**Background**

We run testing laboratories and keep our own instruments in repair. Our analysts need a bench gas chromatograph with an autosampler tower, a 100-vial tray and a mass detector that works through a night of water and soil extracts unattended. We plan 1,000 a year.

**Goals**

- Take 100 vials of 12 x 32 mm with 11 mm caps, and four wash bottles of 15 x 47 mm.
- Inject 1 to 5 µl in steps of 1 µl from a standard 10 µl syringe, 126.5 mm long with a 42 mm needle. A septum resists with up to 10 N.
- Two inlets at up to 300 C, one served by the sampler and one by hand.
- Run the oven at up to 450 C and cool it to 50 C within eight minutes.
- Let the tower come off without tools.
- Factory cost of at most 18,000 euros.

**Constraints**

- Bench space 1,000 mm wide and 800 mm deep, height 1,000 mm, mass up to 90 kg.
- 230 V: 2,950 W for the chromatograph, and a second 10 A outlet for the detector.
- A hand may rest with 50 N on the tray's edge or the open oven door.
- Safety to IEC 61010-1: no single fault may let the oven run away, heater and fan stop when the door opens, and surfaces that people touch stay under 70 C.
- No open lubricant near the samples.
- Existing supplies: helium at up to 7 bar through 1/8 inch fittings, a backing pump with a KF16 flange, and a separate sampler controller giving 24 V.
- Existing consumables: septa of 11 mm, liners of 6.3 x 78.5 mm, and columns on cages 180 mm across.

**Design reasoning**

**Fitting three machines on one metre**

The oven, its electronics, a vacuum chamber and 100 vials share 1,000 mm. The oven and electronics take 578 mm, the detector another 166 and the heated line between them 96. A tray 330 mm across beside them on the bench would bring the row to about 1,170 mm, which fails. On top of the oven the deck's heat would warm the vials. So the tray hangs to the left, over the detector, on a steel shelf fixed above the oven's deck.

The shelf is 250 mm wide and 3 mm thick, with upturned flanges that make it 14.5 mm high under the tray. The worst section is where these flanges start to rise towards the posts. A tray of about 3.5 kg acts 118 mm from it, and a hand of 50 N 283 mm: 34 x 0.118 + 50 x 0.283 = 18 N m. Over a section modulus of 375 mm3 that is about 50 MPa, easy for mild steel, which yields at 200 or more. The flanges make the shelf about eight times as stiff as the flat sheet.

**Reaching a hundred vials**

The vials stand in five rings of twenty, in four quadrants that lift out. A gantry over tray and tower would need rails of about 400 and 330 mm. A swinging arm with a radial slide needs one pair of 8 mm rods, 200 mm long, so I take the arm. It swings 344 degrees between stop pins, and the 16 degrees it can't reach lie between two rows of pockets, 18 apart. It reaches from radius 85 to 200 mm; the tower's turret wants 193.

- Swing: with the arm drawn out, 0.5 kg at an effective 0.15 m, reaching 90 deg/s in 0.1 s takes 0.18 N m. A 0.4 N m stepper through 16:80 teeth holds 2 N m, and I count on 0.8.
- Reach: friction of 1 N and acceleration of 1 N, against 6 N from a small stepper on a 6 mm pitch radius.
- Lift: gripper and a 5 g vial weigh well under 1 N; the lead screw gives 8 N.

Because the swing is limited, the arm's leads rise through a hollow post and only twist. No slip ring is needed. Slides are acetal on stainless rods and run dry.

**Getting a thin needle into a septum**

The tower stands over the front inlet. A turret holds bottles and sample vials on a 35 mm radius and turns an open sector under the needle when it injects.

The needle is 0.63 mm thick and 42 mm long. With its tip free it buckles at 2.47 EI/L2, about 2 N; with the tip guided, at about 17 N. A septum asks for 10, so a sprung foot guides the tip and stops on the cap or the inlet.

At the bottom of its stroke the carriage works against 10 N from the septum, 5.4 N from its balance spring and 2 N from the foot spring, and its own 4 N helps. Stopping or starting 0.4 kg within 4 mm at 400 mm/s adds 8 N. That makes 21 N, and some 4 N of friction from the off-centre pull bring it to 25, against 35 from the belt drive. The belt pulls 34 mm off the guiding rod, and the block is 82 mm long, so it would jam only above a friction of 82/(2 x 34) = 1.2. The balance spring lifts with 2.6 to 5.4 N, near enough to the carriage's weight that the motor's detent holds it without current.

The plunger has its own motor and screw, good for 20 N. A solenoid pin enters one of a row of holes 5.4 mm apart, a tenth of the syringe's 54 mm scale: 1 µl each, up to five. The turret sits directly on its motor. Its load needs about 0.01 N m and has 0.06.

The tower drops over a 12 mm post and a locating pin and isn't screwed down, so it lifts off by hand. The pin runs in a slot that points at the post, so the two can't fight. The post is 120 mm long and ends below the tower's side box. One that reached into the box, of 288 mm, would make the tower rise to about 1,160 mm, over the 1,000 given. The shelf is centred on the inlet's neck before it is tightened.

The rear inlet is served by hand, and its hot septum nut would stand open above the shelf. A folded aluminium guard covers it, whose open ends, 11 mm high, are too low for a finger. The nut gives it about 3 W and its 90 cm2 shed 0.09 W/K, so it should stay 33 K above the room, near 60 C. Its roof lies 4 mm over the nut: a 42 mm needle still goes 20 mm into the liner, against the sampler's 15. Two screws free the guard for a new septum. The front inlet's nut stands open too once the tower is off, and must get a cover of its own.

**An oven that heats, cools and fails safely**

The cavity is 310 x 280 mm and 160 deep before the baffle, which takes the column's cage. Fibre of 32 mm loses 0.1 x 0.35 x 400 / 0.032 = 440 W through the five lagged walls at 450 C. Half the thickness would lose twice that, out of a 2,250 W heater. The heater is 16.4 m of 1 mm wire, which carries 4.4 W/cm2.

Shut, the oven would take over an hour to cool: about 1.9 kJ/K behind 1.1 W/K. So two 76 mm ducts lead to the rear, with flaps on one shaft. The lower duct feeds the eye of the oven's fan, and the upper one lets the hot air out. No second blower is needed.

The fan's motor stays outside the insulation. Inside I use stainless steel, and set screws there go in dry, since thread locker doesn't bear the heat. Slots over the oven's mouth slow the heat on its way to the deck, and room air rises inside the door. On a deck of 90 C the front trim's rim would still pass 70 C, so 3 mm of silicone sponge lies under it, taken off the trim's height, since the lid shuts on it. The sponge passes 0.08 / 0.003 = 27 W/m2K and the trim's thin wall sheds about as much, so the rim should stay halfway between the deck and a room of 25 C, near 58 C. The inlet cover's rim lies bare on the same deck and can pass 70 C, so it needs such a strip as well.

A solid-state relay can fail shut. A two-pole contactor therefore stands before the heater's relay, and the door switch, a 470 C cut-out and the processor can each drop it. The door switch also stops the fan, but only through a solid-state relay. If that one fails shut, the fan runs on with the door open, so its feed must move behind the contactor.

**Vacuum at a price**

A turbomolecular pump starts sooner, but it costs more and has bearings to replace. The cost aim and our repair bill choose an air-cooled diffusion pump. It needs guarding: filaments and high voltage come on only under 0.4 mbar, with its boiler hot and its wall cool.

The chamber is milled from aluminium. One bar on its 12 mm lid, over about 82 mm, gives 84 N mm per mm and about 4 MPa; even trebled beside the ports that is harmless. The analyser hangs under the lid, so both come out together.

**What a thousand a year buys**

Press tools for dozens of sheet parts would never pay at this volume, so frame and panels are laser cut and folded. The outer covers need bosses, curves and fine edges, and do earn moulds. One quadrant mould serves four times a machine, and tray and tower share one design of driver board. Small metal pieces are turned or milled. Motors, pump, valves, syringe, quadrupole and multiplier are bought.

The oven is built aside and screwed to the base, which already carries the transformer and relays. Door, deck, inlets, electronics and covers follow, then shelf, tray and tower. The detector is built aside and docked last. Leads near heat have ceramic sleeves, and a loop in the tower follows the carriage.

**Check against the brief**

- Vials and bottles: met, 100 and four.
- Volumes: five steps provided; accuracy to be tested.
- Septum force: met, about 25 of 35 N, with the needle guided.
- Inlets: two, with heaters set for 300 C; to be tested.
- Oven at 450 C: to be tested. Cooling: an estimated six minutes, to be tested.
- Tower off without tools: met. It must rise 120 mm to clear its post and then reaches 870 + 120 = 990 mm. The post ends below the tower's side box, so its hold against a knock has to be tested.
- Size: met, about 936 x 730 x 870 mm of 1,000 x 800 x 1,000, with the arm at full reach and the oven door shut. Mass: met, 79 of 90 kg.
- Power: met. Heater, transformer and fan take about 2,800 of 2,950 W; the detector takes up to 3 of 10 A.
- Hand load: met in the shelf at 50 MPa, in the deck's folded edge at about 43 and in the door pins at about 21; the plastic tray and the sag of the sheet are to be tested.
- Safety: door switch and independent cut-out are in place; approval to be tested. The door should stay near 60 C, and the front trim lies on a deck of 60 to 90 C; both are also to be tested. So are the trim's rim on its sponge, at an estimated 58 C, and the guard over the hand-served inlet's nut, at about 60 C. Not met yet: the fan can run on with the door open if its relay fails shut, and the 70 C limit is missed at the front inlet's nut with the tower off, perhaps at the inlet cover's rim, and at the exhaust duct's bare end at the rear. That end must get a hood that stays under 70 C outside while air of up to 450 C leaves through it. The hood's shape and walls have to be worked out, and the cooling time tested with it.
- Lubricant: met, the slides run dry.
- Supplies and consumables: met, by their given sizes.
- Cost: not costed, so the 18,000 euros aren't shown; parts, moulds and labour have to be added up before release. Folded sheet, shared moulds and boards, and the diffusion pump serve it.

The weakest point is the needle's aim. I estimate 0.26 mm of error, and the inlet's throat allows (1.2 - 0.63)/2 = 0.29. I ream the shelf's three locating holes in one jig, but so thin a margin on an estimate doesn't show that the needle enters freely. The chain of tolerances, with deck and shelf warm, has to be worked out, and the throat or the fits changed if it doesn't close.

The model that follows still lacks the exhaust duct's hood, the front nut's cover, the inlet cover's strip and the fan's feed from behind the contactor, and can't be released before they are in and tested.

design.py (build123d, millimetres) builds the pieces and their assembly, and ends with product, the parts list, where each made piece names the folder of its shop programs. Its other words: bodies: what moves as one, the first standing still; joins: how the copies of a body hold; joints: a tree, each at 0 in the pose drawn; stops: copies that meet at the end of a range; couples: gears, screws, belts and cables; followers: pushed along until they touch; springs: their two ends; cables: drawn only; order: each copy with the way it comes from, and how far; show: about six seconds of the product at work; yearly: how many are made in a year; spec: the ratings, loads, sizes and flows of such a product; drives: what moves each axis; tools: tool points with their payload. Part 1 of 7:

FILE: design.py
import math

from build123d import *

# A bench gas chromatograph with injector tower, 100-vial tray and mass detector. x = 0 is the mainframe's left face, y = 0 the oven door's face.
ADD, CUT = Mode.ADD, Mode.SUBTRACT
WAYS = {"+x": (1, 0, 0), "-x": (-1, 0, 0), "+y": (0, 1, 0), "-y": (0, -1, 0), "+z": (0, 0, 1), "-z": (0, 0, -1)}


def spots(way, level, at):
    """Places on the plane at that level whose z points that way: screws' heads, feet, pins."""
    k = "xyz".index(way[1])
    return [Location(Plane((*p[:k], level, *p[k:]), x_dir=(0, 1, 0) if k == 0 else (1, 0, 0), z_dir=WAYS[way])) for p in at]


def grid(us, vs):
    return [(u, v) for u in us for v in vs]


def about(middle, size):
    return (middle - size / 2, middle + size / 2)


def polar(r, angle, centre=(0, 0)):
    return (centre[0] + r * math.cos(math.radians(angle)), centre[1] + r * math.sin(math.radians(angle)))


# ---------------------------------------------------------------- sizes
WALL, DRAFT, BOSS_D = 2.5, 1, 7  # mouldings
SHUT_OFF = 3.5  # the lean of a moulding's open end, along which cavity and core shut on each other
SHEET = 1
PITCH = {2: 0.4, 2.5: 0.45, 3: 0.5, 4: 0.7, 5: 0.8, 6: 1, 12: 1.75}  # ISO metric coarse
CLEAR = {2: 2.4, 2.5: 2.9, 2.9: 3.4, 3: 3.4, 3.5: 4, 4: 4.5, 5: 5.5, 6: 6.6}
PILOT, THICK_PILOT = {2.9: 2.3, 3.5: 2.7}, {2.9: 2.4, 3.5: 2.9}  # for tapping screws in plastics and sheet to 1.5, and in steel of 2
CLINCH = {3: 4.2, 4: 5.4}  # holes for self-clinching nuts and standoffs
LOCK_T, FOOT_SEAT = 0.4, 3  # toothed washers DIN 6797 M3; the washer inside a rubber foot
WASHERS = {4: (9, 4.3, 0.8), 6: (12, 6.4, 1.6)}  # ISO 7089: outside, bore and thickness
SENSOR_D, SENSOR_SEAT, SENSOR_HOLE, SENSOR_L, MAGNET_L = 4, 3.95, 4.2, 6, 2  # Hall sensors, their press seat in acetal and glued seat in metal, and their magnets
NEMA17, NEMA11 = (42, 31), (28, 23)  # width and hole square of the motors' faces
MATE_PLAY, MATE_TRAVEL = 0.04, 0.6  # the second of two pins or rods stands in a slot that points at the first: its play across and along
BELT_W, BELT_T, BELT_GRIP = 6, 1.4, 1.2  # GT2 belts, and the gap of a belt clamp
BOARD_T, STANDOFF_H = 1.6, 10

# Mainframe
WIDTH, BACK, BASE_TOP, BASE_T, SKIRT = 577, 520, 30, 2, 2
FRAME_Y, FLANGE = 32, 17  # face of the oven
DECK_TOP, DECK_T, TRIM_TOP, TOP, REAR_TOP = 402, 2, 422, 470, 495
BAY_X = 431  # wall between oven and electronics
ARCH_Y, ARCH_TOP = (127, 429), 19
SCOOP_X, SCOOP_Y = (325, 428), 28
POWER_BUTTON = (84, 16)
FEET = grid((35, WIDTH - 35), (80, 480))
SLOT_PITCH, SLOT_LAST, RIGHT_SLOTS, LEFT_SLOTS = 14, 482, ((31, 362), (30, 72)), ((25, 335), (28, 72))  # count and height of the side panels' rows
KNOCK_OUTS, LEFT_EYE = [(80, (167, 233)), (30, (80, 170)), (30, (318, 150))], (208, 180)  # in the left panel
LEFT_RISE_Y, LEFT_RISE_TOP = (314, 510), 432
RIGHT_FRONT, RIGHT_LEAN, RETURN_W = 28, 2.3, 15  # the right panel's front edge follows the bezel
RIGHT_TABS, TAB_X, TAB_W, TAB_L = (50, 270, 480), WIDTH - 18, 20, 6  # they hook its bottom flange into the base
COVER_BUTTON_Y, COVER_BUTTON_R = 428, 18
LID_X, LID_Y, LID_AXIS = (152, 430), (-2, 340), (328, 458)
LID_OPEN, LID_GRIP = 101.4, (170, TRIM_TOP - 0.7)
LID_PORTS = grid((339, 369), (115, 205))
REAR_COVER_Y, REAR_SEAM, INLET_COVER_Y = (346, 524), 420, (11, 304)
RIB_X, RIB_Y, RIB_H, RIB_R = (8, 142), 298, 5, 560  # on the inlet cover
KEYPAD_X = (432, 578)
TRIM_STRIP = (4, 3)  # width and thickness of the sponge between the deck and the front trim's rim
VENTS = [(140, 480), (152, 480), (226, 480)]

# Oven
OVEN = (215, 215)
OVEN_X, OVEN_Z = about(OVEN[0], 310), about(OVEN[1], 280)
OVEN_FRONT = FRAME_Y + SHEET
BAFFLE_Y = OVEN_FRONT + 160
LINER_BACK, LINER_T, PAD_T = BAFFLE_Y + 60, 0.5, 32
BULKHEAD_Y = LINER_BACK + 1 + PAD_T
TUB_X, TUB_Z = (OVEN_X[0] - PAD_T - 2, OVEN_X[1] + PAD_T + 2), (OVEN_Z[0] - PAD_T - 2, 368)
FAN_MOTOR_Y, FAN_Y, FAN_R, FAN_BLADES = 310, 228, 95, 6
FAN_RAIL_W, FAN_RAIL_Z = 68, (BASE_TOP + 6, DECK_TOP - 8)
DUCT_X, DUCT_Z, DUCT_D, FLAP_Y = 318, (140, 305), 76, 400  # intake below, exhaust above
DUCT_HOLE, DUCT_GROWTH, DUCT_LAGGING = 12, 2.4, 10  # at 450 C the ducts grow to the rear by 2.4 at the flap shaft, which they never touch
INTAKE_X, INTAKE_Z, INTAKE_Y, INTAKE_EYE = (160, 362), (DUCT_Z[0] - 42, 264), FAN_Y + 4, 88
DUCTS = [(DUCT_X, z) for z in DUCT_Z]
FLAP_FLAT, FLAP_BEARING, FLAP_SENSOR_Z = 3, (20, 40, 16), BASE_TOP + 9.5
SLEEVE_D, SLEEVE_BORE, SLEEVE_L, GLAND_D = DUCT_D - 2.3, 71, 28, 8.2
FLAP_D, FLAP_FLAT_L, SEAT_BORE, SEAT_GAP = SLEEVE_BORE - 1.5, SLEEVE_BORE - 0.5, 64, 6
HEATER_R, HEATER_COIL_D, HEATER_RINGS, HEATER_POST, HEATER_TERMINAL = 108, 10, (11, 25), (12, 32), 28  # depths are from the baffle's back
BREAK_SLOT, BREAK_PITCH, BREAK_ROWS = (48, 2), 54, ((6, 369), (7, 375), (6, 381))  # count and height of the rows over the oven's mouth
INLETS = [(110, 98), (110, 178)]
INLET_TOP, INLET_BOTTOM, SEPTUM_Z, SEPTUM_SEAT, INLET_RIM, INLET_FLANGE = 38, -58, 25, 27.5, 33.5, (SHEET, 4)  # from the deck
SEPTUM_THREAD, SEPTUM_NUT_AF, REDUCING_NUT_AF, REDUCING_HEX = 14, 19, 16, 10
INLET_D, INLET_NECK_D, INLET_WELL_D, INLET_LEG_R, POCKET_L, CONE_D = 40, 20, 58, 36, 36, 6
GOLD_D, GOLD_T, GOLD_RECESS = 10.6, 1.5, 1
INLET_PORTS, STUB_SEAT, STUB_L = [(45, 18), (135, SEPTUM_Z - 1.8), (135, 9)], (3.3, 2.5), 6  # angle and height of supply, septum purge and split vent; the seats of their stubs
INLET_POCKETS = [((13, 0), 6.5), ((-13, 0), 3.2)]  # heater and sensor
LINE = (98, 295)  # y and z of the transfer line
OVEN_SENSOR, OVEN_LIMIT, DOOR_SWITCH = (110, 310), (90, 275), (415, 378)
TRANSFORMER, REGULATOR, MAINS, FUSE, EARTH = (90, 435), (500, 330), (200, 70), (158, 70), (255, 480)
HEATER_RELAY, FAN_RELAY, CONTACTOR = (191, 358), (262, 365), (210, 440)
RELAY_EARS, CONTACTOR_EARS, SINK_FEET, SINK_T = grid((0,), about(0, 48)), grid(about(0, 60), (0,)), grid(about(0, 30), (0,)), 5
SWITCH_WAY, HEATER_WAY, OVEN_EARTH, GROMMET_D = (POWER_BUTTON[0], 335), (105, 155), (135, 105), 20
CORD_COVER_X, CORD_COVER_Y, CORD_COVER_Z = about(POWER_BUTTON[0], 34), (6.5, SWITCH_WAY[1] + 17), 6
MAINS_CUT_OUTS, MAINS_EARS = [(32, 24.5), (31, 27.5)], [grid(about(0, pitch), (0,)) for pitch in (42, 40)]  # IEC 60320 C20, and C14 with fuse
BAY_WAYS, DECK_WAY, HOST_SOCKET = [(440, 100), (440, 370), (95, 375)], (380, 440), (500, 200)

# Oven door
DOOR_X, DOOR_Z, DOOR_DEPTH, DOOR_OPEN = (0, 430), (31, 393), 29, 100
DOOR_PIN, DOOR_STOP_R, DOOR_STOP_AT, STOP_PLATE_T = (10, 10), 14, -5, 3
DOOR_STOP = polar(DOOR_STOP_R, DOOR_STOP_AT, DOOR_PIN)
LEAF_X, LEAF_Y, LEAF_T, HINGE_SLIT = (5, 25), (1, 24), 6, 20
DOOR_PLATE_Y, DOOR_SEAL_Y, RETAINER_Y = 10, 29, 40
DOOR_VENT, DOOR_VENTS = (34, 10), [(139 + 39 * k, 17) for k in range(5)]  # room air rises between skin and plate
BOLT_X, FINGER_X, LATCH_T, LATCH_LIFT = (414, 422), (372, 404), 8, 5
STEM_X, LATCH_SHOULDER, LATCH_TOP, HOUSING_T = (FINGER_X[1], BOLT_X[1]), 46, 110, LATCH_T + 3
LATCH_SPRING_X, LATCH_SPRING_L, BOLT_LOW, BOLT_RISE, BOLT_RAMP = sum(STEM_X) / 2, 12, 26.5, 4, 30
BOLT_LEAD = BOLT_RISE / math.tan(math.radians(BOLT_RAMP))
LATCH_COIL = dict(wire=0.5, outer=5.5, active_coils=7, free_length=17, fitted_length=LATCH_SPRING_L)

# Keypad column: x across, y up its sloping face, z out of it
KEYPAD = Pos(sum(KEYPAD_X) / 2, -22, 57) * Rot(86.5, 0, 0)
BEZEL_WALL, HOOD_OUT, HOOD_Y, KEY_FIELD = 3, 16, (315, 413), 1.2
BEZEL_RIM = [(-24, -50), (414, -4.7)]
WINDOW_Y, WINDOW = 363, (110, 38)
KEY_W, KEY_H, KEY_PITCH, ROW_PITCH = 14, 9.5, 19, 15
KEY_WEB, KEY_WEB_T, SWITCH_H, KEY_PLAY = 2, 0.5, 1.5, 0.3
KEY_COLUMNS = [KEY_PITCH * (k - 2.5) for k in range(6)]
KEYS = [(x, y) for x in KEY_COLUMNS for y in (34, 49, 184, 199)] + [(KEY_PITCH * 1.25 * (k - 2), 169) for k in range(5)] + [(KEY_COLUMNS[3], 218)]
KEYS += [(x, 149 - ROW_PITCH * row) for row in range(6) for x in (KEY_COLUMNS[0], -14, *KEY_COLUMNS[3:]) if row != 1 or x not in KEY_COLUMNS[3:5]]
WIDE_KEYS = [(-2 * KEY_PITCH, 218), (2 * KEY_PITCH, 218), (KEY_PITCH, 149 - ROW_PITCH)]
STATUS_LAMPS = grid((13, 42), (257, 272, 287)) + [(-52, 259), (-44, 259), (-35, 266), (-26, 273), (-12, 273)]
KEYBOARD_Z, KEYBOARD, KEYBOARD_HOLES = -7.2, ((-57, 57), (10, 296)), grid((-50, 50), (17, 240)) + grid((-38, 38), (61.5, 159))
KEY_FRAME_Z = KEYBOARD_Z - STANDOFF_H
BEZEL_BOSSES, DISPLAY_BOSSES = grid((-63, 63), (24, 150, 280)), grid((-65, 65), (WINDOW_Y,))

# Boards
MAIN_BOARD, MAIN_BOARD_SIZE = Location(Plane((BAY_X + STANDOFF_H, 260, 260), (0, 1, 0), (1, 0, 0))), (240, 200)
AXIS_BOARD_SIZE, DETECTOR_BOARD_SIZE, PNEUMATIC_BOARD_SIZE = (100, 70), (160, 100), (64, 40)
MAIN_BOARD_HOLES, AXIS_BOARD_HOLES, DETECTOR_BOARD_HOLES = (grid([k * (w / 2 - 5) for k in columns], [k * (h / 2 - 5) for k in rows]) for (w, h), columns, rows in (
    (MAIN_BOARD_SIZE, (-1, 0, 1), (-1, 0, 1)), (AXIS_BOARD_SIZE, (-1, 1), (-1, 1)), (DETECTOR_BOARD_SIZE, (-1, 0, 1), (-1, 1))))
MAIN_PLUGS = {"supply": (104, -70), "relay": (104, -48), "flaps": (104, -28), "inlet 1": (104, -4), "inlet 2": (104, 18), "gas 1": (104, 40), "gas 2": (104, 60), "oven": (104, 80),
              "split 1": (70, 87), "split 2": (40, 87), "door": (-104, 80), "display": (-104, 35), "keyboard": (-104, -15), "host": (20, -86), "flap home": (70, -88),
              "limit": (14, 87), "contactor": (-20, -86)}
AXIS_PLUGS = {"supply": (-30, -29), "home 1": (-15, -29), "home 2": (-4, -29), "home 3": (7, -29), "panel": (27, -29), "guards": (43.5, -17), "loads": (43, 0),
              "motor 1": (-26, 29), "motor 2": (0, 29), "motor 3": (26, 29)}
DETECTOR_PLUGS = {"supply": (-70, -28), "pump": (-70, -9), "fan": (-70, 8), "valve": (-70, 26), "generator": (-20, -41), "control": (35, -39), "panel": (70, -20),
                  "line": (59, 41), "source": (39, 41), "filter": (19, 41), "host": (-24, 42), "gauge": (-50, 42), "switches": (-52, -42), "signal": (12, -41)}
GAS_PLUGS, KEYBOARD_PLUG = {"bus": (-42, 13), "valve": (3, 13), "pressure": (-4, 0), "flow": (-42, 0)}, (0, 262)

# Pneumatic modules: x to the rear, y up, z out of the manifold
MODULES = [Location(Plane((x, 440, DECK_TOP + 46), (0, 1, 0), (1, 0, 0))) for x in (90, 190)]
MANIFOLD, MANIFOLD_T, CARRIER_T, CLAMP_BAR_T = (110, 60), (2, 1), 1.5, 4
GAS_SENSORS, GAS_VALVE = (-36, -6), 32
GAS_PORTS = [(50, 24), (-50, 24)]
GAS_CHANNELS = [(GAS_PORTS[0], (50, 10), (38, 10)), ((26, 10), (0, 10)), ((-12, 10), (-30, 10)), ((-42, 10), (-50, 10), GAS_PORTS[1])]  # supply, valve, pressure, flow, inlet
GAS_BOARD_SPANS, GAS_BOARD_HOLES = (about(sum(GAS_SENSORS) / 2, PNEUMATIC_BOARD_SIZE[0]), about(0, PNEUMATIC_BOARD_SIZE[1])), grid(GAS_SENSORS, (-12,))
GAS_FITTINGS = [(110, 450), (210, 450)]
TRAPS, TRAP_H, PURGE_REGULATOR, UNION_L = [(40, 400), (40, 460)], 50, (275, 485), 10

# Sampler bracket
SHELF_X, SHELF_Y, SHELF_TOP, SHELF_T = (-236, 144), (10, 260), 432, 3
SHELF_POSTS = [(14, 55), (134, 55), (14, 240), (104, 240)]
SHELF_RIB, SHELF_KNEE = (443.5, 454), (-30, -14)  # the flanges' height under the tray and over the posts, and where they rise
FASCIA = [(-238, 429), (-38, 429), (-2, 403), (147, 403), (147, 464), (-30, 464), (-54, 444), (-238, 444)]
FASCIA_Y, FASCIA_BEVEL, FASCIA_BOSSES = -4, 9, [(-210, 439), (-5, 445), (125, 445)]
NUT_GUARD_X, NUT_GUARD_Y, NUT_GUARD_TOP, NUT_GUARD_FOOT = (30, 142), (162, 218), DECK_TOP + INLET_TOP + 4, 12  # over the hand-served inlet

# Injector tower: the origin lies on the turret's axis, on top of the base
TURRET_R = 35
TOWER_AT = (INLETS[0][0] - TURRET_R, INLETS[0][1], DECK_TOP + INLET_TOP)
TOWER = Pos(TOWER_AT)
TOWER_X, TOWER_Y, TOWER_H, SPINE_T, PLATE_T = (-38, 55), (-30, 59), 428, 2, 8
SPINE_FRONT, SPINE_TOP = -14, 420
INSIDE_X, INSIDE_BACK = (TOWER_X[0] + SPINE_T, TOWER_X[1] - SPINE_T), TOWER_Y[1] - SPINE_T
POST, POST_D, POST_L, MOUNT_SENSOR = (-53, -26), 12, 120, (-26, 34)
POST_SPIGOT, LOCATING_PIN, PIN_SLOT, PILOT_LEAD = (9, 2.5), (8, POST[1]), (9, 6.05), 1.5  # the slot points at the post, so pin and post can't fight
WINDOW_Z, TOWER_HINGE, HINGE_Z, TOWER_DOOR_OPEN, CATCH = (74, 295), (-32, -22), (182, 292.5), 92, (45, 240)
BOX_X, BOX_Y, BOX_Z = (-99, -43), (-123, 52), (176, TOWER_H)
BOX_OUTLINE = [(BOX_Y[0] + 8, BOX_Z[0]), (BOX_Y[1], BOX_Z[0]), (BOX_Y[1], BOX_Z[1]), (BOX_Y[0] + 8, BOX_Z[1]), (BOX_Y[0], BOX_Z[1] - 7), (BOX_Y[0], BOX_Z[0] + 7)]
BOX_MIDDLE = sum(BOX_X) / 2
BOX_BUTTONS, BOX_LAMPS, BOX_VENT_Y, BOX_VENT_Z = (281, 209), (258, 245, 232), range(-102, 25, SLOT_PITCH), (399, 208)
BOX_BOSSES, BOX_CABLE_WAY, TOWER_SOCKET = grid((-112, 41), (190, 414)), (38, 255), (-76, 212)
TOWER_BOARD = Location(Plane((-62, 2, 340), (0, 0, 1), (-1, 0, 0)))
TOWER_FAN = (-13, 118)
LEAD_CLIP = (-21, 34)  # on the spine's back wall, level with the turret's cups
TURRET_TOP, TURRET_DECK, TURRET_D, TURRET_HUB_D, OPEN_SECTOR = 63, 44, 90, 46, 36
BOTTLES, BOTTLE_Z = [polar(TURRET_R, 198 + 36 * k) for k in range(4)], 13
SAMPLES, SAMPLE_Z = [polar(TURRET_R, 90 + 30 * k) for k in range(3)], 28.5  # 35.5 under the stripper arm: capped vials measure 33.2 to 34.5
RODS, ROD_D, ROD_PLAY = [(40, 31), (21.5, 46)], 8, (0.05, 0.15)  # the first rod of a pair guides, the second only stops turning
CARRIAGE_X, CARRIAGE_Y, CARRIAGE_Z, CARRIAGE_TRAVEL = (7, 48), (22, 54), (170, 252), 84 + 19
NEEDLE_TIP, NEEDLE_L, SYRINGE_L, BARREL_D = 70, 42, 126.5, 6.6
PLUNGER_D, SYRINGE_BORE, NEEDLE_D, NEEDLE_BORE = 0.48, 0.5, 0.63, 0.11  # syringe of 10 ul, with a needle of gauge 23s
FLANGE_TOP = NEEDLE_TIP + SYRINGE_L
HOLDER_X, HOLDER_Z, BUTTON_Z = (24, 49), (150, 200), (205, 208)
CARRIER_X, CARRIER_TOP, PLUNGER_TRAVEL = (9, 41.8), 219.5, 30
PLUNGER_SCREW, PLUNGER_ROD, PLUNGER_SENSOR = (24, 8), (36, 15), (29, 210)
VOLUME_STOP, VOLUME_STEP, VOLUME_STOPS, STOP_TRAVEL = (15, 216.5), 5.4, 5, 4  # a tenth of the syringe's scale of 54
FOOT_ROD, FOOT_Z, FOOT_TRAVEL = (45, 12), (68, 72), 40
FOOT_COIL = dict(wire=0.35, outer=4.4, active_coils=60, free_length=98, fitted_length=HOLDER_Z[0] - FOOT_Z[1])
BALANCE_COIL = dict(wire=0.6, outer=9.8, active_coils=54, free_length=265, fitted_length=CARRIAGE_Z[0])  # lifts with 2.6 to 5.4 N against the carriage's 4: the motor's detent holds the rest
LEAD_GROOVE, DRIVE_PIN_Z = 2.4, TURRET_TOP - 8.5
BELT_Y, DRIVE_Z, IDLER_Z, CLAMP_Z, MOTOR_PLATE_Y = 36, 385, 159, 290, 22
IDLER_SHOULDER = INSIDE_BACK - BELT_Y - 4.6
CARRIAGE_TEETH, SWING_TEETH = 20, (16, 80)
pulley_d = lambda teeth: 2 * teeth / math.pi - 0.5  # over the tips, GT2
BELT_X = CARRIAGE_X[0] - BELT_T - pulley_d(CARRIAGE_TEETH) / 2
CARRIAGE_SENSOR, DOOR_SENSOR, STRIPPER_Y = (36, 235), (CATCH[0], CATCH[1] + 12), (-14.5, -4.5)

# Tray: the origin lies on its axis, on top of the bracket. The arm's frame has x along the arm.
TRAY_AT = (-148, 145, SHELF_TOP)
TRAY, ARM_ANGLE = Pos(TRAY_AT), -36
ARM = TRAY * Rot(0, 0, ARM_ANGLE)
TRAY_R, PAN_Z, DECK_Z = 165, (14, 27), (29, 41)
QUADRANT_R, QUADRANT_TOP, QUADRANT_FLOOR, QUADRANT_GAP = (68, 155), 67, 43, 0.6
RINGS, SPOKES = [85 + 15 * k for k in range(5)], [18 * (k - 2) for k in range(5)]
QUADRANTS = [Rot(0, 0, 90 * k) for k in range(4)]
PEGS, NIPPLES, NIPPLE_Z = [polar(120, a) for a in (-27, 27)], (-27, 27), 49
BLUE_VIALS = [polar(r, a) for a in (126, 144, 162, 180) for r in RINGS[2:]]
SILVER_VIALS = [polar(r, a) for a in (198, 216) for r in RINGS[:3]]
LOCKS = [polar(173, a) for a in (-34, 34)]
TRAY_FEET, TRAY_BOSSES = grid((-50, 50), (-50, 90)), [polar(135, 45 + 90 * k) for k in range(4)]
CHASSIS_Z, SWING_MOTOR, SWING_BELT_Z, SWING_SENSOR = (16.5, 19.5), (0, 75), 32.5, polar(23, ARM_ANGLE)
TRAY_BOARD, TRAY_SOCKET, TRAY_WAY = Location(Plane((-106, 0, 20), (0, 1, 0), (0, 0, 1))), (73, 20), (-70, 64)
HATCH, HATCH_LEDGE, HATCH_T = ((-141, -69), (-46, 46)), 2, 1.5  # under a quadrant
SWING_STOP_R, SWING_STOP_AT, SWING_GAP = 22, ARM_ANGLE + 90, 189  # the two stop pins meet between two rows of pockets
SWING_STOPS = [polar(SWING_STOP_R, SWING_STOP_AT), polar(SWING_STOP_R, SWING_STOP_AT - ARM_ANGLE - SWING_GAP)]  # in the post's flange and the chassis, and in the pulley
SWING_END = SWING_GAP - 2 * math.degrees(math.asin(1.5 / SWING_STOP_R))
BEARING_Z, BEARING = (27, 62), (15, 24, 5)  # 6802
HUB_FLANGE_R, HUB_FLANGE_T = 27, 4.5  # the post's flange carries the fixed stop pin up to where it is struck
HUB_R, HUB_Z, HUB_PLATE_Z = 60, (69, 83), (75, 78)
HUB_CABLE_WAYS, POST_BORE, BUSH_D = [(0, 0), (-30, 7)], 12, 13  # the arm's plugs, JST PH of 3 and 4 ways, pass these one after another
ARM_OUTLINE = [(-150, 95), (22, 95), (22, 88), (77, 88), (77, 152), (92, 152), (92, 178), (30, 178), (22, 137), (-95, 137), (-98, 145), (-150, 145)]
ARM_HALF, ARM_WALL, BLOCK_HALF, ARM_BOSS = 18, 2, 14, (-126, 123)
RACK_Y, RACK_Z, ARM_ROD_Z, MODULE, PINION_TEETH, PINION_X = -3, 102, 124, 0.5, 24, 36
PINION = (PINION_X, RACK_Y + ROD_D / 2 - MODULE + MODULE * PINION_TEETH / 2 + 0.05)
SLIDE_PINS, HUB_PINS, RACK_FLAT, LEAD_IN = grid((-11.3, 11.3), (RACK_Y,)), [polar(17.5, a) for a in (90, 230)], 3, 0.5
TAIL_X, HEAD_X, SLIDE_X, REACH = (-146, -138), (46, 54), -23, 115
RACK_GAPS = range(-78, 6)
LIFT, LIFT_Z, LIFT_SCREW, LIFT_ROD, GRIPPER_X = 48, (94, 155), (63, 0), (70, 0), RINGS[0]
JAW_Z, JAW_Y, JAW_T = (110, 124), (3.2, 6.5), 0.3  # toe and root
JAW_HORN, JAW_NOTCH, POCKET_LEAD = 2, 0.8, 0.7  # the horns of each toe close 0.36 on a neck of 8, and centre it from 2 off
JAWS = [ARM * Pos(GRIPPER_X, 0) * Rot(0, 0, turn) for turn in (0, 180)]
REACH_SENSOR, LIFT_SENSOR = (RACK_Y, 116), (0, LIFT_Z[1] - 6.5)
ARM_SCREW_AT = [(-142, 113), (50, 112), (50, 138)]

# Mass detector
MS_X, MS_Y, MS_Z, MS_SEAM, MS_WALL_Y = (-262, -96), (10, 650), (26, 355), 286, 30
MS_MIDDLE = sum(MS_X) / 2
MS_PANEL, MS_PANEL_SIZE, MS_PANEL_PITCH = (-155, 60), (66, 29), 23
MS_CONTROLS = [(MS_PANEL[0] + MS_PANEL_PITCH * k, MS_PANEL[1] + 2) for k in (-1, 0, 1)]
MS_BOSSES = grid((MS_X[0] + 11, MS_X[1] - 11), (50, 262))
MS_FEET = grid((MS_X[0] + 32, MS_X[1] - 32), (55, 500))
INTERFACE_X, INTERFACE_Y = (MS_X[1], -5), (22, BACK + 2)
CHAMBER_X, CHAMBER_Y, CHAMBER_Z, CHAMBER_WALL, LID_T = about(MS_MIDDLE, 100), (50, 460), (245, 325), 12, 12
STANDS, PUMP, SADDLES, SOURCE_Y, FILTER_L = (70, 420), (MS_MIDDLE, 330), (80, 156, 296), 74, 200
SADDLE_GAP, TIE_Y, PUMP_RELAY, FORELINE_STUB = 4, (150, 250), (MS_MIDDLE, 468), (62, -150)
MS_SUPPLY, MS_GENERATOR, MS_OUTLET_Z, MS_FORELINE, MS_MAINS = (MS_MIDDLE, 570), (MS_MIDDLE, 180), 196, (-215, 125), (-150, 120)
MS_FAN, MS_FAN_SIZE, MS_FAN_HOLES, SHROUD, SHROUD_WAY = (PUMP[1], 164), (92, 25), 82.5, (100, 98), (MS_X[0] + 15, 198)  # level with the pump's fins
PUMP_D, PUMP_BOSS_Y, PUMP_SWITCH_Z = 68, -42, (-22, -160)  # the too-hot switch sits under the flange, the too-cold one on the boiler
COAXES = [((MS_MIDDLE + x, y), turn) for x, y, turn in ((-16, 316, 180), (16, 316, 225), (-26, 384, 180), (12, 396, 0))]  # radio frequency twice, high voltage and ion signal, and where each cable leaves
PORT_T, PORT_DEPTH, PLUG_H, PLUG_REACH, PLUG_D, COAX_D, COAX_THREAD = 4, 10, 9, 14, 16, 7, 12  # the sockets are sunk into the lid, and the angled plugs stay 2.5 under the cover
FEEDTHROUGHS, CAL_VALVE, VENT_VALVE, MS_SOCKET, MS_EARTH = grid((MS_MIDDLE,), (225, 124)), (MS_MIDDLE, 300), (MS_MIDDLE, 435), (MS_MIDDLE, 262), (-118, 610)
LINE_END = spots("+x", OVEN_X[0] + 10, [LINE])[0]
DETECTOR_BOARD = Location(Plane((MS_X[1] - STANDOFF_H, 180, 175), (0, -1, 0), (-1, 0, 0)))
ANALYSER = Location(Plane((MS_MIDDLE, SOURCE_Y, LINE[1]), (1, 0, 0), (0, 1, 0)))  # z runs along the ion path
SOURCE_L, REPELLER_Z, FILAMENT_Z, LENS_Z, LENS_PITCH, FILTER_Z = 48.5, 12, 18, 30, 4.6, 50
LENS_SLOT, LENS_TAB, LINE_SEAT, LINE_CHANNEL = 6, (3, 21), 9, 8  # the line's tip lies in a channel across the source, which so lifts off it
SOURCE_POCKETS, SOURCE_POCKET_L = [polar(11, a) for a in (135, 225)], 22  # heater and sensor
LINE_SPIGOT, LINE_WELL, LINE_WELL_L = 22, (16.4, 18), 33
LINE_BORE, SEAL_LEAD = LINE_SPIGOT + 0.05, (2, 20, 0.3)  # ISO 3601-2: length, angle and edge radius of the lead-in for the line's O-ring
LINE_TUBE, LINE_L = (6, 2), LINE_END.position.X - (MS_MIDDLE + LINE_SEAT + 0.5)
LINE_THREAD, LINE_RELIEF, FERRULE_SEAT, FERRULE_Z = (4.83, 0.794, 6), (3.7, 1.5), (3, 40), (-1.5, 2)  # the 1/16 inch compression fitting: 10-32 UNF, and the mouth and angle of its cone


def square(centre, size):
    return grid(about(centre[0], size), about(centre[1], size))


def placed(frames, places):
    return [frame * place for frame in (frames if isinstance(frames, list) else [frames]) for place in places]


# Screws, by the place under each head; those of a module are in its own frame
UNDER_BASE = BASE_TOP - BASE_T
OVEN_FOOT_SCREWS = spots("-z", UNDER_BASE, grid((130, 300), (FRAME_Y + 11, BULKHEAD_Y + 11)))
TUB_SCREWS = [spots(way, y, grid((TUB_X[0] - 9, TUB_X[1] + 9), (90, 330))) for way, y in (("-y", FRAME_Y), ("+y", BULKHEAD_Y + SHEET))]
DECK_SCREWS = spots("+z", DECK_TOP, grid((75, 380), (FRAME_Y + 11,)) + grid((104, 200, 380), (BULKHEAD_Y + 11,)))
PARTITION_SCREWS = spots("+x", BAY_X + SHEET, grid((BULKHEAD_Y + 11,), (70, 385)))
PARTITION_FOOT_SCREWS = spots("-z", UNDER_BASE, grid((BAY_X + 12,), (150, 430)))
KEY_FRAME_SCREWS = [spots("+x", -72, [place])[0] for place in ((15, -64), (289, -47))]
REAR_SCREWS = spots("+y", BACK, grid((BAY_X + 12,), (70, 385)) + grid((60, 250), (389,)))
REAR_FOOT_SCREWS = spots("-z", UNDER_BASE, grid((120, 320, 500), (BACK - 13,)))
LEFT_SCREWS = spots("-x", 0, grid((FRAME_Y + 11, BULKHEAD_Y + 11), (43, 370)))
RIGHT_SCREWS = spots("+x", WIDTH, grid((26, 352), (411,)))
CORNER_SCREWS = spots("+y", BACK + SHEET, grid((WIDTH - 11,), (70, 385)) + [(11, 385)])
DOCKING_SCREWS = spots("+y", INTERFACE_Y[1], [(11, 70), (11, 300)])
REAR_COVER_SCREWS = spots("+z", REAR_TOP, grid((60, 370, 500), (BACK - 11,)))
INLET_COVER_SCREWS = spots("+z", TRIM_TOP, [(55, 140), (105, 280)])
TRIM_SCREWS = spots("-z", DECK_TOP - DECK_T, grid((180, 330), (12,)))
BAY_COVER_SCREWS = spots("-z", TRIM_TOP - SHEET, grid((470, 545), (50, 310)))
LID_BRACKET_Y = (304, 342)
LID_BRACKET_SCREWS = spots("+z", DECK_TOP + 2, grid((170, 412), (LID_BRACKET_Y[0] + 6, LID_BRACKET_Y[1] - 6)))
HINGE_SCREWS = spots("+z", DECK_TOP, [(34, 21), (68, 21)])
RETAINER_SCREWS = spots("+y", RETAINER_Y + SHEET, grid(about(OVEN[0], 266), about(OVEN[1], 236)))
LATCH_SCREWS = spots("+y", DOOR_PLATE_Y + HOUSING_T, [(378, 56.5), (394, LATCH_TOP + 5)])
FAN_MOUNT_SCREWS = spots("+y", BULKHEAD_Y + SHEET + 2, grid(about(OVEN[0], FAN_RAIL_W + 22), (*about(OVEN[1], 330), *about(OVEN[1], 110))))
FAN_MOTOR_SCREWS = spots("-y", FAN_MOTOR_Y - 2, square(OVEN, 50))
FAN = Location(Plane((OVEN[0], FAN_Y, OVEN[1]), (1, 0, 0), (0, -1, 0)))
FAN_SCREWS = spots("+z", SHEET + LOCK_T, [polar(15, 120 * k) for k in range(3)])
FAN_SET_SCREWS = spots("+y", 3.5 + 6, grid((0,), (8, 16)))
BAFFLE_LEGS = (160, 250)
BAFFLE_SCREWS = spots("-y", LINER_BACK - SHEET, grid(BAFFLE_LEGS, about(OVEN[1], 260)))
PROBE_SCREWS = spots("+y", BULKHEAD_Y + SHEET + 2, [(x + 14, z) for x, z in (OVEN_SENSOR, HEATER_WAY, OVEN_LIMIT)])
HEATER_FEET = spots("+z", 0, [polar(HEATER_R, 45 + 90 * k) for k in range(4)])
HEATER_SCREWS = placed(spots("-y", BAFFLE_Y, [OVEN]), HEATER_FEET)
COLUMN_Y, CAGE_BORE, CAGE_L, HANGER_W = 148, 164, 20, 34
FLAP_BEARING_SCREWS = spots("-z", UNDER_BASE, grid(about(DUCT_X, 26), (FLAP_Y,)))
FLAP_SCREWS = spots("+y", FLAP_Y + FLAP_FLAT + SHEET + LOCK_T, [(DUCT_X, z + dz) for z in DUCT_Z for dz in (-15, 15)])
FLAP_MOTOR_SCREWS = spots("-z", DECK_TOP - DECK_T, square((DUCT_X, FLAP_Y), NEMA17[1]))
INLET_PLACES = spots("+z", DECK_TOP, INLETS)
INLET_SCREWS = spots("+z", INLET_FLANGE[1], [(0, -15), (0, 15)])
INLET_PLATE_SCREWS = spots("+z", SHEET, [polar(INLET_LEG_R, 45 + 90 * k) for k in range(4)])
TRANSFORMER_SCREWS = spots("+z", BASE_TOP + 2, grid(about(TRANSFORMER[0], 90), about(TRANSFORMER[1], 116)))
RELAY_SCREWS = placed(Pos(FAN_RELAY), spots("+z", BASE_TOP + 2, RELAY_EARS)) + placed(Pos(CONTACTOR), spots("+z", BASE_TOP + 2, CONTACTOR_EARS))
HEATER_RELAY_SCREWS, SINK_SCREWS = placed(Pos(HEATER_RELAY), spots("+z", BASE_TOP + SINK_T + 2, RELAY_EARS)), placed(Pos(HEATER_RELAY), spots("-z", UNDER_BASE, SINK_FEET))
CORD_COVER_SCREWS = spots("-z", UNDER_BASE - SHEET, grid(about(POWER_BUTTON[0], 52), (58, 190, 325)))
REGULATOR_SCREWS = spots("-z", UNDER_BASE, grid(REGULATOR[:1], about(REGULATOR[1], 80)))
FOOT_SCREWS, MS_FOOT_SCREWS = spots("-z", UNDER_BASE - FOOT_SEAT, FEET), spots("-z", MS_Z[0] - SHEET - FOOT_SEAT, MS_FEET)
MAIN_BOARD_SCREWS = placed(MAIN_BOARD, spots("+z", BOARD_T, MAIN_BOARD_HOLES))
KEYBOARD_SCREWS = spots("+z", KEYBOARD_Z + BOARD_T, KEYBOARD_HOLES)
BEZEL_SCREWS, DISPLAY_SCREWS = spots("-z", KEY_FRAME_Z, BEZEL_BOSSES), spots("-z", 0, DISPLAY_BOSSES)
MANIFOLD_SCREWS = spots("-z", -CARRIER_T - CLAMP_BAR_T, [(x, 0) for x in (*GAS_SENSORS, *about(GAS_VALVE, 20))])
GAS_BOARD_SCREWS = spots("+z", 17 + BOARD_T, GAS_BOARD_HOLES)
MODULE_SCREWS = spots("+y", -46 + CARRIER_T, grid((-40, 40), (-16,)))
TRAP_SCREWS = spots("+z", DECK_TOP + 2, [(x + 16, y) for x, y in TRAPS])
PURGE_SCREWS = spots("+z", DECK_TOP + 2, grid(about(PURGE_REGULATOR[0], 42), PURGE_REGULATOR[1:]))
SHELF_SCREWS = spots("+z", SHELF_TOP + WASHERS[4][2], SHELF_POSTS)
FASCIA_SCREWS = spots("+y", SHELF_Y[0] + SHELF_T, FASCIA_BOSSES)
NUT_GUARD_SCREWS = spots("+z", SHELF_TOP + SHEET, grid((46, 126), (NUT_GUARD_Y[1] + 6.5,)))
POST_SCREW = spots("-z", -PLATE_T - SHELF_T - WASHERS[6][2], [POST])
LOCK_SCREWS, TRAY_SCREWS = spots("-z", -SHELF_T, LOCKS), spots("-z", -SHELF_T, TRAY_FEET)
TRAY_DECK_SCREWS = spots("-z", PAN_Z[0], TRAY_BOSSES)
AXIS_BOARD_SCREWS = spots("+z", BOARD_T, AXIS_BOARD_HOLES)
SWING_MOTOR_SCREWS = spots("+z", CHASSIS_Z[1], square(SWING_MOTOR, NEMA17[1]))
HUB_POST_SCREWS = spots("-z", CHASSIS_Z[0], [polar(15, 90 + 120 * k) for k in range(3)])
HUB_SCREWS = spots("+z", HUB_Z[1], [polar(17.5, a) for a in (65, 115, 270)])
SLIDE_SCREWS = spots("-z", HUB_PLATE_Z[0], grid((-16.5, 16.5), (RACK_Y,)))
REACH_MOTOR_SCREWS = spots("+z", HUB_PLATE_Z[1], square(PINION, NEMA11[1]))
PINION_SET_SCREW = spots("+y", PINION[1] + 2 + 3, [(PINION[0], 92)])
RACK_SET_SCREW = spots("+y", RACK_Y + RACK_FLAT + 10, [(sum(HEAD_X) / 2, RACK_Z)])
LIFT_MOTOR_SCREWS = spots("+z", LIFT_Z[1] + 5, grid((LIFT_SCREW[0],), (-12, 12)))
JAW_SCREWS = spots("+y", JAW_Y[1] + JAW_T, [(1.8, JAW_Z[1] + 4), (-1.8, JAW_Z[1] + 10)])
ARM_COVER_SCREWS = [spots(way, side * ARM_HALF, ARM_SCREW_AT) for way, side in (("-y", -1), ("+y", 1))]
TURRET_MOTOR_SCREWS = spots("-z", -4, square((0, 0), NEMA11[1]))
SPINE_SCREWS = [spots("+y", TOWER_Y[1], grid((-22, 0), (z,))) + spots("+x", TOWER_X[1], [(46, z)]) for z in (-PLATE_T / 2, SPINE_TOP - PLATE_T / 2)]
HOLDER_SCREWS = spots("-y", -BARREL_D / 2, grid((28,), (176, 188)))
SYRINGE_SCREW = spots("-y", -BARREL_D / 2 - 1.5, [(44, 183)])
BUTTON_SET_SCREW = spots("+z", BUTTON_Z[1] + 10, [(TURRET_R, 0.5)])
PLUNGER_BRACKET_SCREWS = spots("+z", CARRIAGE_Z[1] + 2, [(18, 32), (36, 48)])
PLUNGER_MOTOR_SCREWS = spots("-z", CARRIAGE_Z[1], square(PLUNGER_SCREW, NEMA11[1]))
BELT_CLAMP_SCREWS = spots("-x", CARRIAGE_X[0] - BELT_GRIP - 2, grid(about(BELT_Y, 15), (CLAMP_Z,)))
CARRIAGE_MOTOR_SCREWS = spots("+y", MOTOR_PLATE_Y + 2, square((BELT_X, DRIVE_Z), NEMA17[1]))
MOTOR_BRACKET_SCREWS = spots("+z", SPINE_TOP, grid(about(BELT_X, 26), (MOTOR_PLATE_Y + 12,)))
IDLER_SCREW = spots("+y", TOWER_Y[1], [(BELT_X, IDLER_Z)])
TOWER_FAN_SCREWS = spots("+y", TOWER_Y[1], square(TOWER_FAN, 32))
HINGE_BLOCK_SCREWS = spots("-x", TOWER_X[0], grid((-3,), (200, 270)))
STRIPPER_SCREW, STRIKE_SCREW = spots("+x", TOWER_X[1], [(sum(STRIPPER_Y) / 2, 76)]), spots("+x", TOWER_X[1], [(-6, CATCH[1])])
HOOD_SCREWS = spots("+z", TOWER_H, [(-24, 8), (38, 8)])
BOX_SCREWS = spots("-x", BOX_X[1] - WALL, grid((20,), (192, 400)))
BOX_COVER_SCREWS = spots("-x", BOX_X[0], BOX_BOSSES)
MS_FRONT_SCREWS = spots("+y", MS_WALL_Y + SHEET, MS_BOSSES)
MS_REAR_SCREWS = spots("+y", MS_Y[1], grid((MS_X[0] + 11, MS_X[1] - 11), (50, 262)))
MS_SIDE_SCREWS = spots("-z", MS_Z[0] - SHEET, grid((MS_X[0] + 20,), (120, 580)))
STAND_FOOT_SCREWS = spots("-z", MS_Z[0] - SHEET, [(x, y - 13) for y in STANDS for x in about(MS_MIDDLE, 44)])
STAND_SCREWS = spots("-z", CHAMBER_Z[0] - 2, [(x, y + 13) for y in STANDS for x in about(MS_MIDDLE, 44)])
MS_UNIT_SCREWS = spots("-z", MS_Z[0] - SHEET, [(x, y + dy) for x, y in (MS_SUPPLY, MS_GENERATOR) for dy in (-40, 40)])
MS_BOARD_SCREWS = placed(DETECTOR_BOARD, spots("+z", BOARD_T, DETECTOR_BOARD_HOLES))
MS_FAN_SCREWS = spots("-x", MS_X[0], square(MS_FAN, MS_FAN_HOLES))
MS_COVER_SCREWS = spots("+z", MS_Z[1], grid(about(MS_MIDDLE, 100), (MS_Y[1] - 11,)))
INTERFACE_SCREWS = spots("+x", MS_X[1] + SHEET, grid((INTERFACE_Y[0] + 20, INTERFACE_Y[1] - 12), (80, 230)))
PUMP_SCREWS = spots("-z", CHAMBER_Z[0] - 8, square(PUMP, 76))
CHAMBER_LID_SCREWS = spots("+z", CHAMBER_Z[1] + LID_T, grid((CHAMBER_X[0] + 6, CHAMBER_X[1] - 6), (CHAMBER_Y[0] + 6, CHAMBER_Y[1] - 6)))
SADDLE_PLACES = [Pos(MS_MIDDLE, y, LINE[1]) for y in SADDLES]
SADDLE_SCREWS, SADDLE_SET_SCREW = spots("-z", 24 - SADDLE_GAP, grid((-25, 25), (0,))), spots("-z", -15 - 6, [(0, 0)])
PUMP_RELAY_SCREWS = placed(Pos(PUMP_RELAY), spots("+z", MS_Z[0] + SHEET + 2, RELAY_EARS))
TIE_SCREWS = spots("-z", CHAMBER_Z[0] - 2, grid((CHAMBER_X[1] - 10,), (TIE_Y[0] + 10, TIE_Y[1] - 10)))
TIE_WALL_SCREWS = spots("+x", MS_X[1], grid((TIE_Y[0] + 10, TIE_Y[1] - 10), (CHAMBER_Z[0] + 12,)))
MULTIPLIER_Y, MAGNET_Y = SOURCE_Y + FILTER_Z + FILTER_L + 30, SOURCE_Y + FILAMENT_Z + 0.5
LID_UNIT_SCREWS = spots("-z", CHAMBER_Z[1] - 6, grid(about(MS_MIDDLE, 50), (MULTIPLIER_Y, MAGNET_Y)))
LINE_SCREWS = spots("+x", CHAMBER_X[1] + 4, grid(about(LINE[0], 36), (LINE[1],)))
MAINS_PLACES = spots("+y", BACK, [MAINS]) + spots("+y", MS_Y[1], [MS_MAINS])
MAINS_SCREWS = [placed(place, spots("+z", 2, ears)) for place, ears in zip(MAINS_PLACES, MAINS_EARS)]
FEEDTHROUGH_PLACES, COAX_PLACES = spots("+z", CHAMBER_Z[1] + LID_T, FEEDTHROUGHS), [Pos(*at, CHAMBER_Z[1] + LID_T) * Rot(0, 0, turn) for at, turn in COAXES]
PUMP_PLACE, PUMP_BOSSES = Pos(*PUMP, CHAMBER_Z[0]), spots("-y", PUMP_BOSS_Y, grid((0,), PUMP_SWITCH_Z))
TOO_HOT, TOO_COLD = placed(PUMP_PLACE, PUMP_BOSSES)
VENT_VALVE_PLACE, GAUGE_PLACE = Pos(*VENT_VALVE, CHAMBER_Z[1] + LID_T), Pos(PUMP[0], PUMP[1] + FORELINE_STUB[0], CHAMBER_Z[0] + FORELINE_STUB[1] + 10)
SOURCE_HEATER_SCREW, LENS_SET_SCREW = spots("-z", -1.5, [(-11.5, 0)]), spots("+y", 10.95 + 4, [(0, LENS_Z + 3 * LENS_PITCH + 1.8)])
FEEDTHROUGH_SCREWS, FILAMENT_SET_SCREWS = spots("+z", PORT_T, grid((0,), about(0, 36))), spots("-z", FILAMENT_Z - 4 - 10, grid((0,), about(0, 23)))
COLLAR_SET_SCREW, COUPLING_SET_SCREWS, JACKET_SET_SCREW = spots("+y", 7, [(0, 4)]), spots("+x", 6, [(0, 15)]) + spots("+x", 8, [(0, 28)]), spots("+y", 7, [(0, 60)])
PULLEY_SET_SCREW, BIG_PULLEY_SET_SCREW = spots("+x", 6, [(0, -8)]), spots("+x", 19, [(0, 8)])

# Motors, by their faces, and what they carry
STEPPER_L, SMALL_STEPPER_L, TURRET_MOTOR_L = 40, 32, 47
FAN_DRIVE = FAN * Pos(0, 0, FAN_Y - FAN_MOTOR_Y)
FLAP_DRIVE = spots("-z", DECK_TOP, [(DUCT_X, FLAP_Y)])[0]
SWING_DRIVE = TRAY * Pos(*SWING_MOTOR, CHASSIS_Z[0])
REACH_DRIVE = ARM * Pos(*PINION, HUB_PLATE_Z[0]) * Rot(0, 0, 90)
LIFT_DRIVE = ARM * spots("-z", LIFT_Z[1] + 4, [LIFT_SCREW])[0]
TURRET_DRIVE = TOWER * Pos(0, 0, TURRET_MOTOR_L)
CARRIAGE_DRIVE = TOWER * spots("+y", MOTOR_PLATE_Y, [(BELT_X, DRIVE_Z)])[0]
PLUNGER_DRIVE = TOWER * spots("-z", CARRIAGE_Z[1] + 2, [PLUNGER_SCREW])[0]
SOLENOID = TOWER * spots("-y", CARRIAGE_Y[0], [VOLUME_STOP])[0]
SWING_PULLEY, BIG_PULLEY = TRAY * Pos(*SWING_MOTOR, SWING_BELT_Z), ARM * Pos(0, 0, SWING_BELT_Z)
CARRIAGE_PULLEY, IDLER = placed(TOWER, spots("+y", BELT_Y, grid((BELT_X,), (DRIVE_Z, IDLER_Z))))
SYRINGE, LINE_FLANGE = TOWER * Pos(TURRET_R, 0), spots("+x", CHAMBER_X[1], [LINE])[0]
COLLARS = [TOWER * Pos(*rod, z) for rod, z in zip(RODS, (CARRIAGE_Z[0] - CARRIAGE_TRAVEL - 8, CARRIAGE_Z[1] + 2))]

HALL_SENSORS = [TRAY * Pos(*SWING_SENSOR, CHASSIS_Z[0] + 1.5), *placed(ARM, spots("+x", HEAD_X[0] - SENSOR_L, [REACH_SENSOR]) + spots("+x", HEAD_X[1] - SENSOR_L, [LIFT_SENSOR])),
                *placed(TOWER, spots("-y", CARRIAGE_Y[0] + SENSOR_L, [(PLUNGER_SENSOR[0], PLUNGER_SENSOR[1] + up) for up in (0, PLUNGER_TRAVEL)]) + spots("-y", TOWER_Y[1] + 2, [CARRIAGE_SENSOR])
                        + spots("-y", SPINE_FRONT - 2 + SENSOR_L, [DOOR_SENSOR]) + spots("-z", SENSOR_L - PLATE_T, [MOUNT_SENSOR])), *spots("-y", FLAP_Y + 4.5 + SENSOR_L, [(DUCT_X, FLAP_SENSOR_Z)])]
SENSOR_MAGNETS = [BIG_PULLEY * Pos(math.hypot(*SWING_SENSOR), 0, -4.5), *placed(ARM, spots("+x", HEAD_X[0], [REACH_SENSOR]) + spots("+x", HEAD_X[1] + 1, [LIFT_SENSOR])),
                  *placed(TOWER, spots("-y", CARRIAGE_Y[0] - 1, [PLUNGER_SENSOR]) + spots("-y", CARRIAGE_Y[1], [CARRIAGE_SENSOR]) + spots("-z", -PLATE_T, [MOUNT_SENSOR])
                         + spots("-y", SPINE_FRONT - 2.5, [DOOR_SENSOR])), *spots("-y", FLAP_Y + 3.4, [(DUCT_X, FLAP_SENSOR_Z)])]
VIAL, BOTTLE = (11.6, 32, 33.5, 8, 6), (15, 46, 47, 11, 9)  # diameter, height without and with the cap, neck and cap
VIAL_PLACES = placed(TRAY, spots("+z", QUADRANT_FLOOR + 3, BLUE_VIALS + SILVER_VIALS))
BOTTLE_PLACES = placed(TOWER, spots("+z", BOTTLE_Z, BOTTLES))

# Fittings that a nut clamps in a panel: their places on its outer face with the wall behind each, and their thread's diameter, pitch and length
PANEL_FITTINGS = {
    "Door switch": ([(spots("-y", FRAME_Y, [DOOR_SWITCH])[0], SHEET)], 10, 1, 22),
    "Vent": ([(place, SHEET) for place in spots("+z", REAR_TOP - WALL, VENTS)], 6, 0.75, 8),
    "Socket": ([(TRAY * spots("-z", PAN_Z[0], [TRAY_SOCKET])[0], WALL), (TOWER * spots("+y", BOX_Y[1] - 0.15, [TOWER_SOCKET])[0], WALL + 0.15)]
               + [(place, SHEET) for place in spots("+y", BACK, [HOST_SOCKET]) + spots("+y", MS_Y[1], [MS_SOCKET])], 16, 1, 14),
    "Tower button": ([(place, WALL + 0.1) for place in placed(TOWER, spots("-y", BOX_Y[0] + 0.22, grid((BOX_MIDDLE,), BOX_BUTTONS)))], 12, 1, 18),
    "Detector button": ([(spots("-y", MS_Y[0] - 0.4, MS_CONTROLS[2:])[0], WALL + 0.4)], 5, 0.5, 12),
    "Foreline flange": ([(spots("+y", MS_Y[1], [MS_FORELINE])[0], SHEET)], 20, 1, 20),
    "Fuse holder": ([(spots("+y", BACK, [FUSE])[0], SHEET)], 15, 1, 12),
}
PANEL_NUT_H = 2.5
panel_hole = lambda name: PANEL_FITTINGS[name][1] + 0.2
panel_places = lambda name: [place for place, _ in PANEL_FITTINGS[name][0]]

# Self-clinching nuts in thin sheet: their thread, their screws, and how far under each head the sheet's far face lies
CLINCH_NUTS = {
    "Deck": (4, SHELF_SCREWS, WASHERS[4][2] + SHELF_TOP - DECK_TOP + DECK_T),
    "Bulkhead": (4, FAN_MOUNT_SCREWS, 2 + SHEET),
    "Door plate": (3, RETAINER_SCREWS, RETAINER_Y - DOOR_PLATE_Y + 2 * SHEET),
    "Tray chassis": (4, placed(TRAY, TRAY_SCREWS), SHELF_T + CHASSIS_Z[1]),
    "Spine": (3, placed(TOWER, BOX_SCREWS), INSIDE_X[0] - BOX_X[1] + WALL),
    "Plunger bracket": (3, placed(TOWER, BELT_CLAMP_SCREWS), 2 + BELT_GRIP + 2),
    "Motor bracket": (3, placed(TOWER, MOTOR_BRACKET_SCREWS), PLATE_T + 2),
    "Stripper arm": (3, placed(TOWER, STRIPPER_SCREW), SPINE_T + 2),
    "Strike": (3, placed(TOWER, STRIKE_SCREW), SPINE_T + 1.5),
    "Detector chassis": (3, PUMP_RELAY_SCREWS, 2 + SHEET),
}

# ---------------------------------------------------------------- features
# Each adds to, or cuts from, the BuildPart that is open. Across x the sketch's coordinates are (y, z), across y (x, z), across z (x, y).
def across(axis, level):
    return {"x": Plane.YZ.offset(level), "y": Plane.XZ.offset(-level), "z": Plane.XY.offset(level)}[axis]


def rect(us, vs):
    return [(us[0], vs[0]), (us[1], vs[0]), (us[1], vs[1]), (us[0], vs[1])]


def inset(corners, by):
    """The outline moved to its left, which is inward if it runs anticlockwise."""
    points, moved = [Vector(*c[:2]) for c in corners], []
    for before, here, after in zip(points[-1:] + points, points, points[1:] + points[:1]):
        a, b = (Vector(-way.Y, way.X).normalized() for way in (here - before, after - here))
        moved.append((*tuple(here + (a + b) * by / (1 + a.dot(b)))[:2], math.copysign(1, a.cross(b).Z)))
    return moved


def sketch(axis, level, shape, r=0, by=0):
    """A circle of that diameter, or an anticlockwise outline with corners of radius r (or of their own third number), moved in by `by`."""
    with BuildSketch(across(axis, level)) as drawn:
        if isinstance(shape, list):
            corners = inset(shape, by)
            radii = [(*given, r)[2] and max((*given, r)[2] - turn * by, 0.3) for (_, _, turn), given in zip(corners, shape)]
            Polygon(*[c[:2] for c in corners], align=None)
            for radius in sorted(set(radii) - {0}):
                fillet([v for v in drawn.vertices() if any(math.dist((v.X, v.Y), c[:2]) < 1e-4 and size == radius for c, size in zip(corners, radii))], radius)
        else:
            Circle(shape / 2 - by)
    return drawn.sketch


def pattern(solid, axis, at, mode):
    with Locations(*[place.position for place in spots("+" + axis, 0, at)]):
        add(solid, mode=mode)


def prism(axis, span, shape, mode=ADD, r=0, at=((0, 0),)):
    """An extrusion along an axis between the two levels of span, at each place."""
    pattern(extrude(sketch(axis, min(span), shape, r), abs(span[1] - span[0]), WAYS["+" + axis], mode=Mode.PRIVATE), axis, at, mode)


def block(xs, ys, zs, mode=ADD, r=0):
    prism("z", zs, rect(sorted(xs), sorted(ys)), mode, r)


def slots(axis, span, d, travel, at):
    """Slots along the second coordinate, in which a belt is tightened."""
    with BuildSketch(across(axis, min(span))) as slot:
        SlotOverall(d + travel, d, rotation=90)
    pattern(extrude(slot.sketch, abs(span[1] - span[0]), WAYS["+" + axis], mode=Mode.PRIVATE), axis, at, CUT)
